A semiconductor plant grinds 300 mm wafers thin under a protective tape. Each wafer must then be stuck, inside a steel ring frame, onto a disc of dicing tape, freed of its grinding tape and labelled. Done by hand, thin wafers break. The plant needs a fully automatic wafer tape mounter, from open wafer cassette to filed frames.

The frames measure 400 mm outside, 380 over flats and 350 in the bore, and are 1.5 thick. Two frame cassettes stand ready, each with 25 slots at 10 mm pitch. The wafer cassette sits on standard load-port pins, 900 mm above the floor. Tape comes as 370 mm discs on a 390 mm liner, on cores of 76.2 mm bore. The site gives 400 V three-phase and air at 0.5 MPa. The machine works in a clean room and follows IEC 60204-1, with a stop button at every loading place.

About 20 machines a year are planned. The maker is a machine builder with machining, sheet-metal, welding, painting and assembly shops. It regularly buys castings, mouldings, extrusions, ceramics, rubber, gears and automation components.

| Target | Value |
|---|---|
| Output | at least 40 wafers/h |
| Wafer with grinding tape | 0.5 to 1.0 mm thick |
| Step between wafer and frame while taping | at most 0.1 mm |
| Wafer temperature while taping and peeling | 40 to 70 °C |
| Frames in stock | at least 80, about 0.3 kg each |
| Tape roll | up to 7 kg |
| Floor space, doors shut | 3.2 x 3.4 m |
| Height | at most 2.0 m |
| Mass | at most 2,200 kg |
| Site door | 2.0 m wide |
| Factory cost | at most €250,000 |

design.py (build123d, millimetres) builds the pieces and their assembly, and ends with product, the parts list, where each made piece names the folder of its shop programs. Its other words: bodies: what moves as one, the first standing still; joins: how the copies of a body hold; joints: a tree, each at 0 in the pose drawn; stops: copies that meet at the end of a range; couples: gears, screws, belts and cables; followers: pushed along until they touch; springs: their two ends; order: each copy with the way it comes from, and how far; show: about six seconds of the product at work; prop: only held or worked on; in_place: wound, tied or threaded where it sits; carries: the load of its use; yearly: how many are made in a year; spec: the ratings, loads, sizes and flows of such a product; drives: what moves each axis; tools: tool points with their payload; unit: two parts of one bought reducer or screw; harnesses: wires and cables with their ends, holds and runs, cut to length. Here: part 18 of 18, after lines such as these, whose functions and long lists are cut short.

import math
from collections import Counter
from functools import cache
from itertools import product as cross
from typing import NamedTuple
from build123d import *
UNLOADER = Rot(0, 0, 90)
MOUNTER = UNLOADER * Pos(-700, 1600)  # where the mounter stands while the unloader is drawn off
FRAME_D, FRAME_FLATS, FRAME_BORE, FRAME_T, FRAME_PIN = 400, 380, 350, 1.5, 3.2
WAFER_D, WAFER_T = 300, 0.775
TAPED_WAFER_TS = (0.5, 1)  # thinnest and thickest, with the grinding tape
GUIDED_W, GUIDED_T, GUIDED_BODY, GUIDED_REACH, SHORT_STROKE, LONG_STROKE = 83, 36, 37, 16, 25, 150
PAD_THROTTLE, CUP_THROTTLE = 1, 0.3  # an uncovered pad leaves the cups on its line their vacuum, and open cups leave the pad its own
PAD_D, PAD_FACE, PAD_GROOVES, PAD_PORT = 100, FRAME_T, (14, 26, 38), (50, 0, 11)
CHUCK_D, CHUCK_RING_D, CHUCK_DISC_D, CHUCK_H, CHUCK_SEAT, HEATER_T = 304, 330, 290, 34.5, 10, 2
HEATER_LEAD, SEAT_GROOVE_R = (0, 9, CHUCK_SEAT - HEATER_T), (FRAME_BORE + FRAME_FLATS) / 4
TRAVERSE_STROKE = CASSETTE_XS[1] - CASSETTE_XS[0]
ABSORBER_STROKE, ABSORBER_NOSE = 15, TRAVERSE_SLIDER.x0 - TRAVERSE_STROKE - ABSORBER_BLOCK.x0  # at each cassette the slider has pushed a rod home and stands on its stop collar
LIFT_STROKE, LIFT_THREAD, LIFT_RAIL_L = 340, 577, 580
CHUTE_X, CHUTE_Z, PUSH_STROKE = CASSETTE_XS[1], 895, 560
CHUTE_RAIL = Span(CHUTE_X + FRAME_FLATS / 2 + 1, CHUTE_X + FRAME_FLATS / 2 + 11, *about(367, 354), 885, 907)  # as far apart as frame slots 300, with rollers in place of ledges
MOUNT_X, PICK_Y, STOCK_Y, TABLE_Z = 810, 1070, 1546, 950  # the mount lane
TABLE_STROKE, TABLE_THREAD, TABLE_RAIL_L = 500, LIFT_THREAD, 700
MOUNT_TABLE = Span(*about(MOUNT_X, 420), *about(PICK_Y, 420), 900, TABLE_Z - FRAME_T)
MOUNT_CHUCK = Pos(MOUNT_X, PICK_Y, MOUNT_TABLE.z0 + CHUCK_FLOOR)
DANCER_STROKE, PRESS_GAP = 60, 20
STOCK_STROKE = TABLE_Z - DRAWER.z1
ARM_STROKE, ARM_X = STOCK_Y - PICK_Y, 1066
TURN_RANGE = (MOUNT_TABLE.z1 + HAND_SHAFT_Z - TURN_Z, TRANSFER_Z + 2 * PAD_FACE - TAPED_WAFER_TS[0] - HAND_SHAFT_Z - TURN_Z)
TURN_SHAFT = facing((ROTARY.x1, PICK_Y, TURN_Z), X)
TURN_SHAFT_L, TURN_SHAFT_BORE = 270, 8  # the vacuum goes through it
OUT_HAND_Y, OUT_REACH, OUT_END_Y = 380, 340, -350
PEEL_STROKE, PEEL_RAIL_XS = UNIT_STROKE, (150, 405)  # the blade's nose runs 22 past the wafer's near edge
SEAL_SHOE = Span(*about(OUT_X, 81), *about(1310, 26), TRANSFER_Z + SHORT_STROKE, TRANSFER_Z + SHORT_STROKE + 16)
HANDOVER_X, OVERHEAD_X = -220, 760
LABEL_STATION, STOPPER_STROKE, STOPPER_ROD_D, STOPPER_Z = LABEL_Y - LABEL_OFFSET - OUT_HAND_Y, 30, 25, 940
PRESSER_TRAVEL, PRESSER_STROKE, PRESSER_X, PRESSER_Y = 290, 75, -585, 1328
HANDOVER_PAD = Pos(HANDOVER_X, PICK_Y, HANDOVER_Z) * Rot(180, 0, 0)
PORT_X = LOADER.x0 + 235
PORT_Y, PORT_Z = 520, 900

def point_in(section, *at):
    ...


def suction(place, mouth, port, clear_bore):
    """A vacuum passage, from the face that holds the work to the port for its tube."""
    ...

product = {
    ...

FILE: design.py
    "show": [
        {"move": {"chute": LIFT_STROKE, "mount table": -TABLE_STROKE, "turnover lift": TURN_RANGE[1], "overhead hand": LONG_STROKE, "stock lift": STOCK_STROKE - 2 * FRAME_T, "presser": PRESSER_STROKE,
                  "outfeed arm": OUT_END_Y - OUT_HAND_Y, "peel head": PICK_Y + WAFER_D / 2 - SEAL_SHOE.y1, "robot upper arm": -65, "robot forearm": 130, "robot wrist": -65}, "seconds": 1},
        {"move": {"chute": 150, "chute column": -225, "press yoke": PRESS_GAP, "seal shoe": SHORT_STROKE - TAPED_WAFER_TS[0], "frame hand": SHORT_STROKE, "outfeed hand": SHORT_STROKE,
                  "overhead carriage": -150, "presser": 0}, "seconds": 0.6},
        {"move": {"chute column": -TRAVERSE_STROKE, "mount table": 0, "feed roller": 240, "winder spindle": 240, "supply spindle": 120, "press roller": 240, "peel head": -PEEL_STROKE,
                  "first guide": 320, "second guide": -320, "third guide": 320, "front guide": -320, "liner guide": 320, "loop guide": -320, "dancer": DANCER_STROKE, "dancer roller": 320,
                  "waste spool": 240, "strip reel": 90, "lead roller": 320, "return roller": -320, "seal shoe": 0, "frame hand": 0, "outfeed hand": 0,
                  "robot upper arm": 0, "robot forearm": 0, "robot wrist": 0, "presser slide": -PRESSER_TRAVEL}, "seconds": 1.2},
        {"move": {"peel head": 0, "press yoke": 0, "pusher": PUSH_STROKE, "turnover hand": 180, "outfeed arm": 0, "stock lift": 200, "aligner chuck": 360, "robot column": 200,
                  "supply spindle": 180, "dancer": 0, "ribbon winder": 180, "label winder": 180, "ribbon supply": 180, "label drum": 60}, "seconds": 1.2},
        {"move": {"pusher": 0, "frame arm": -ARM_STROKE, "overhead carriage": HANDOVER_X - OVERHEAD_X, "label stop": STOPPER_STROKE}, "seconds": 1.2},
        {"move": {"outfeed arm": LABEL_STATION, "label absorber rod": ABSORBER_STROKE, "label pad": SHORT_STROKE, "overhead swivel": 90}, "seconds": 0.8},
    ],
    "spec": {
        "grams": 1800000,  # the three sections and the transformer box, without cassettes; an estimate
        "volts": 200,
        "watts": 4000,
        "range_c": [40, 80],
        "hot": {"Chuck heater-1": 80, "Chuck heater-2": 80, "Seal heater-1": 180},
        "wafer": 300,
        "bar": 5,
        "flows": [
            suction(MOUNTER * HANDOVER_PAD, (PAD_GROOVES[1], 0, PAD_FACE + 2), (PAD_PORT[0] - 2, *PAD_PORT[1:]), PAD_THROTTLE),
            suction(MOUNTER * TURN_SHAFT, (0, 0, TURN_SHAFT_L - 2), (0, 0, 4), 4),
            suction(MOUNTER * Pos(MOUNT_X, PICK_Y - SEAT_GROOVE_R), (0, 0, MOUNT_TABLE.z1 - 3), (0, 0, MOUNT_TABLE.z0 + 2), 2.5),
            suction(MOUNTER * MOUNT_CHUCK, (0, 0, CHUCK_H - 9), (0, 0, CHUCK_SEAT + 2), 2.5),
        ],
        "mates": [
            ["Ring frame-1", "film frame 300"],
            ["Wafer-1", "wafer 300"],
            ["Chuck body-1", "wafer chuck 300"],
            ["Chuck body-2", "wafer chuck 300"],
            ["Port stage-1", "load port", point_in(MOUNTER, PORT_X, PORT_Y, PORT_Z), [0, 0, 1]],
            ["Lamp chamber front-1", "slit 300"],
            ["Chute rail-1", "frame slots 300", point_in(UNLOADER, CHUTE_X, CHUTE_RAIL.y, CHUTE_Z), [0, 0, 1]],
        ],
    },
}
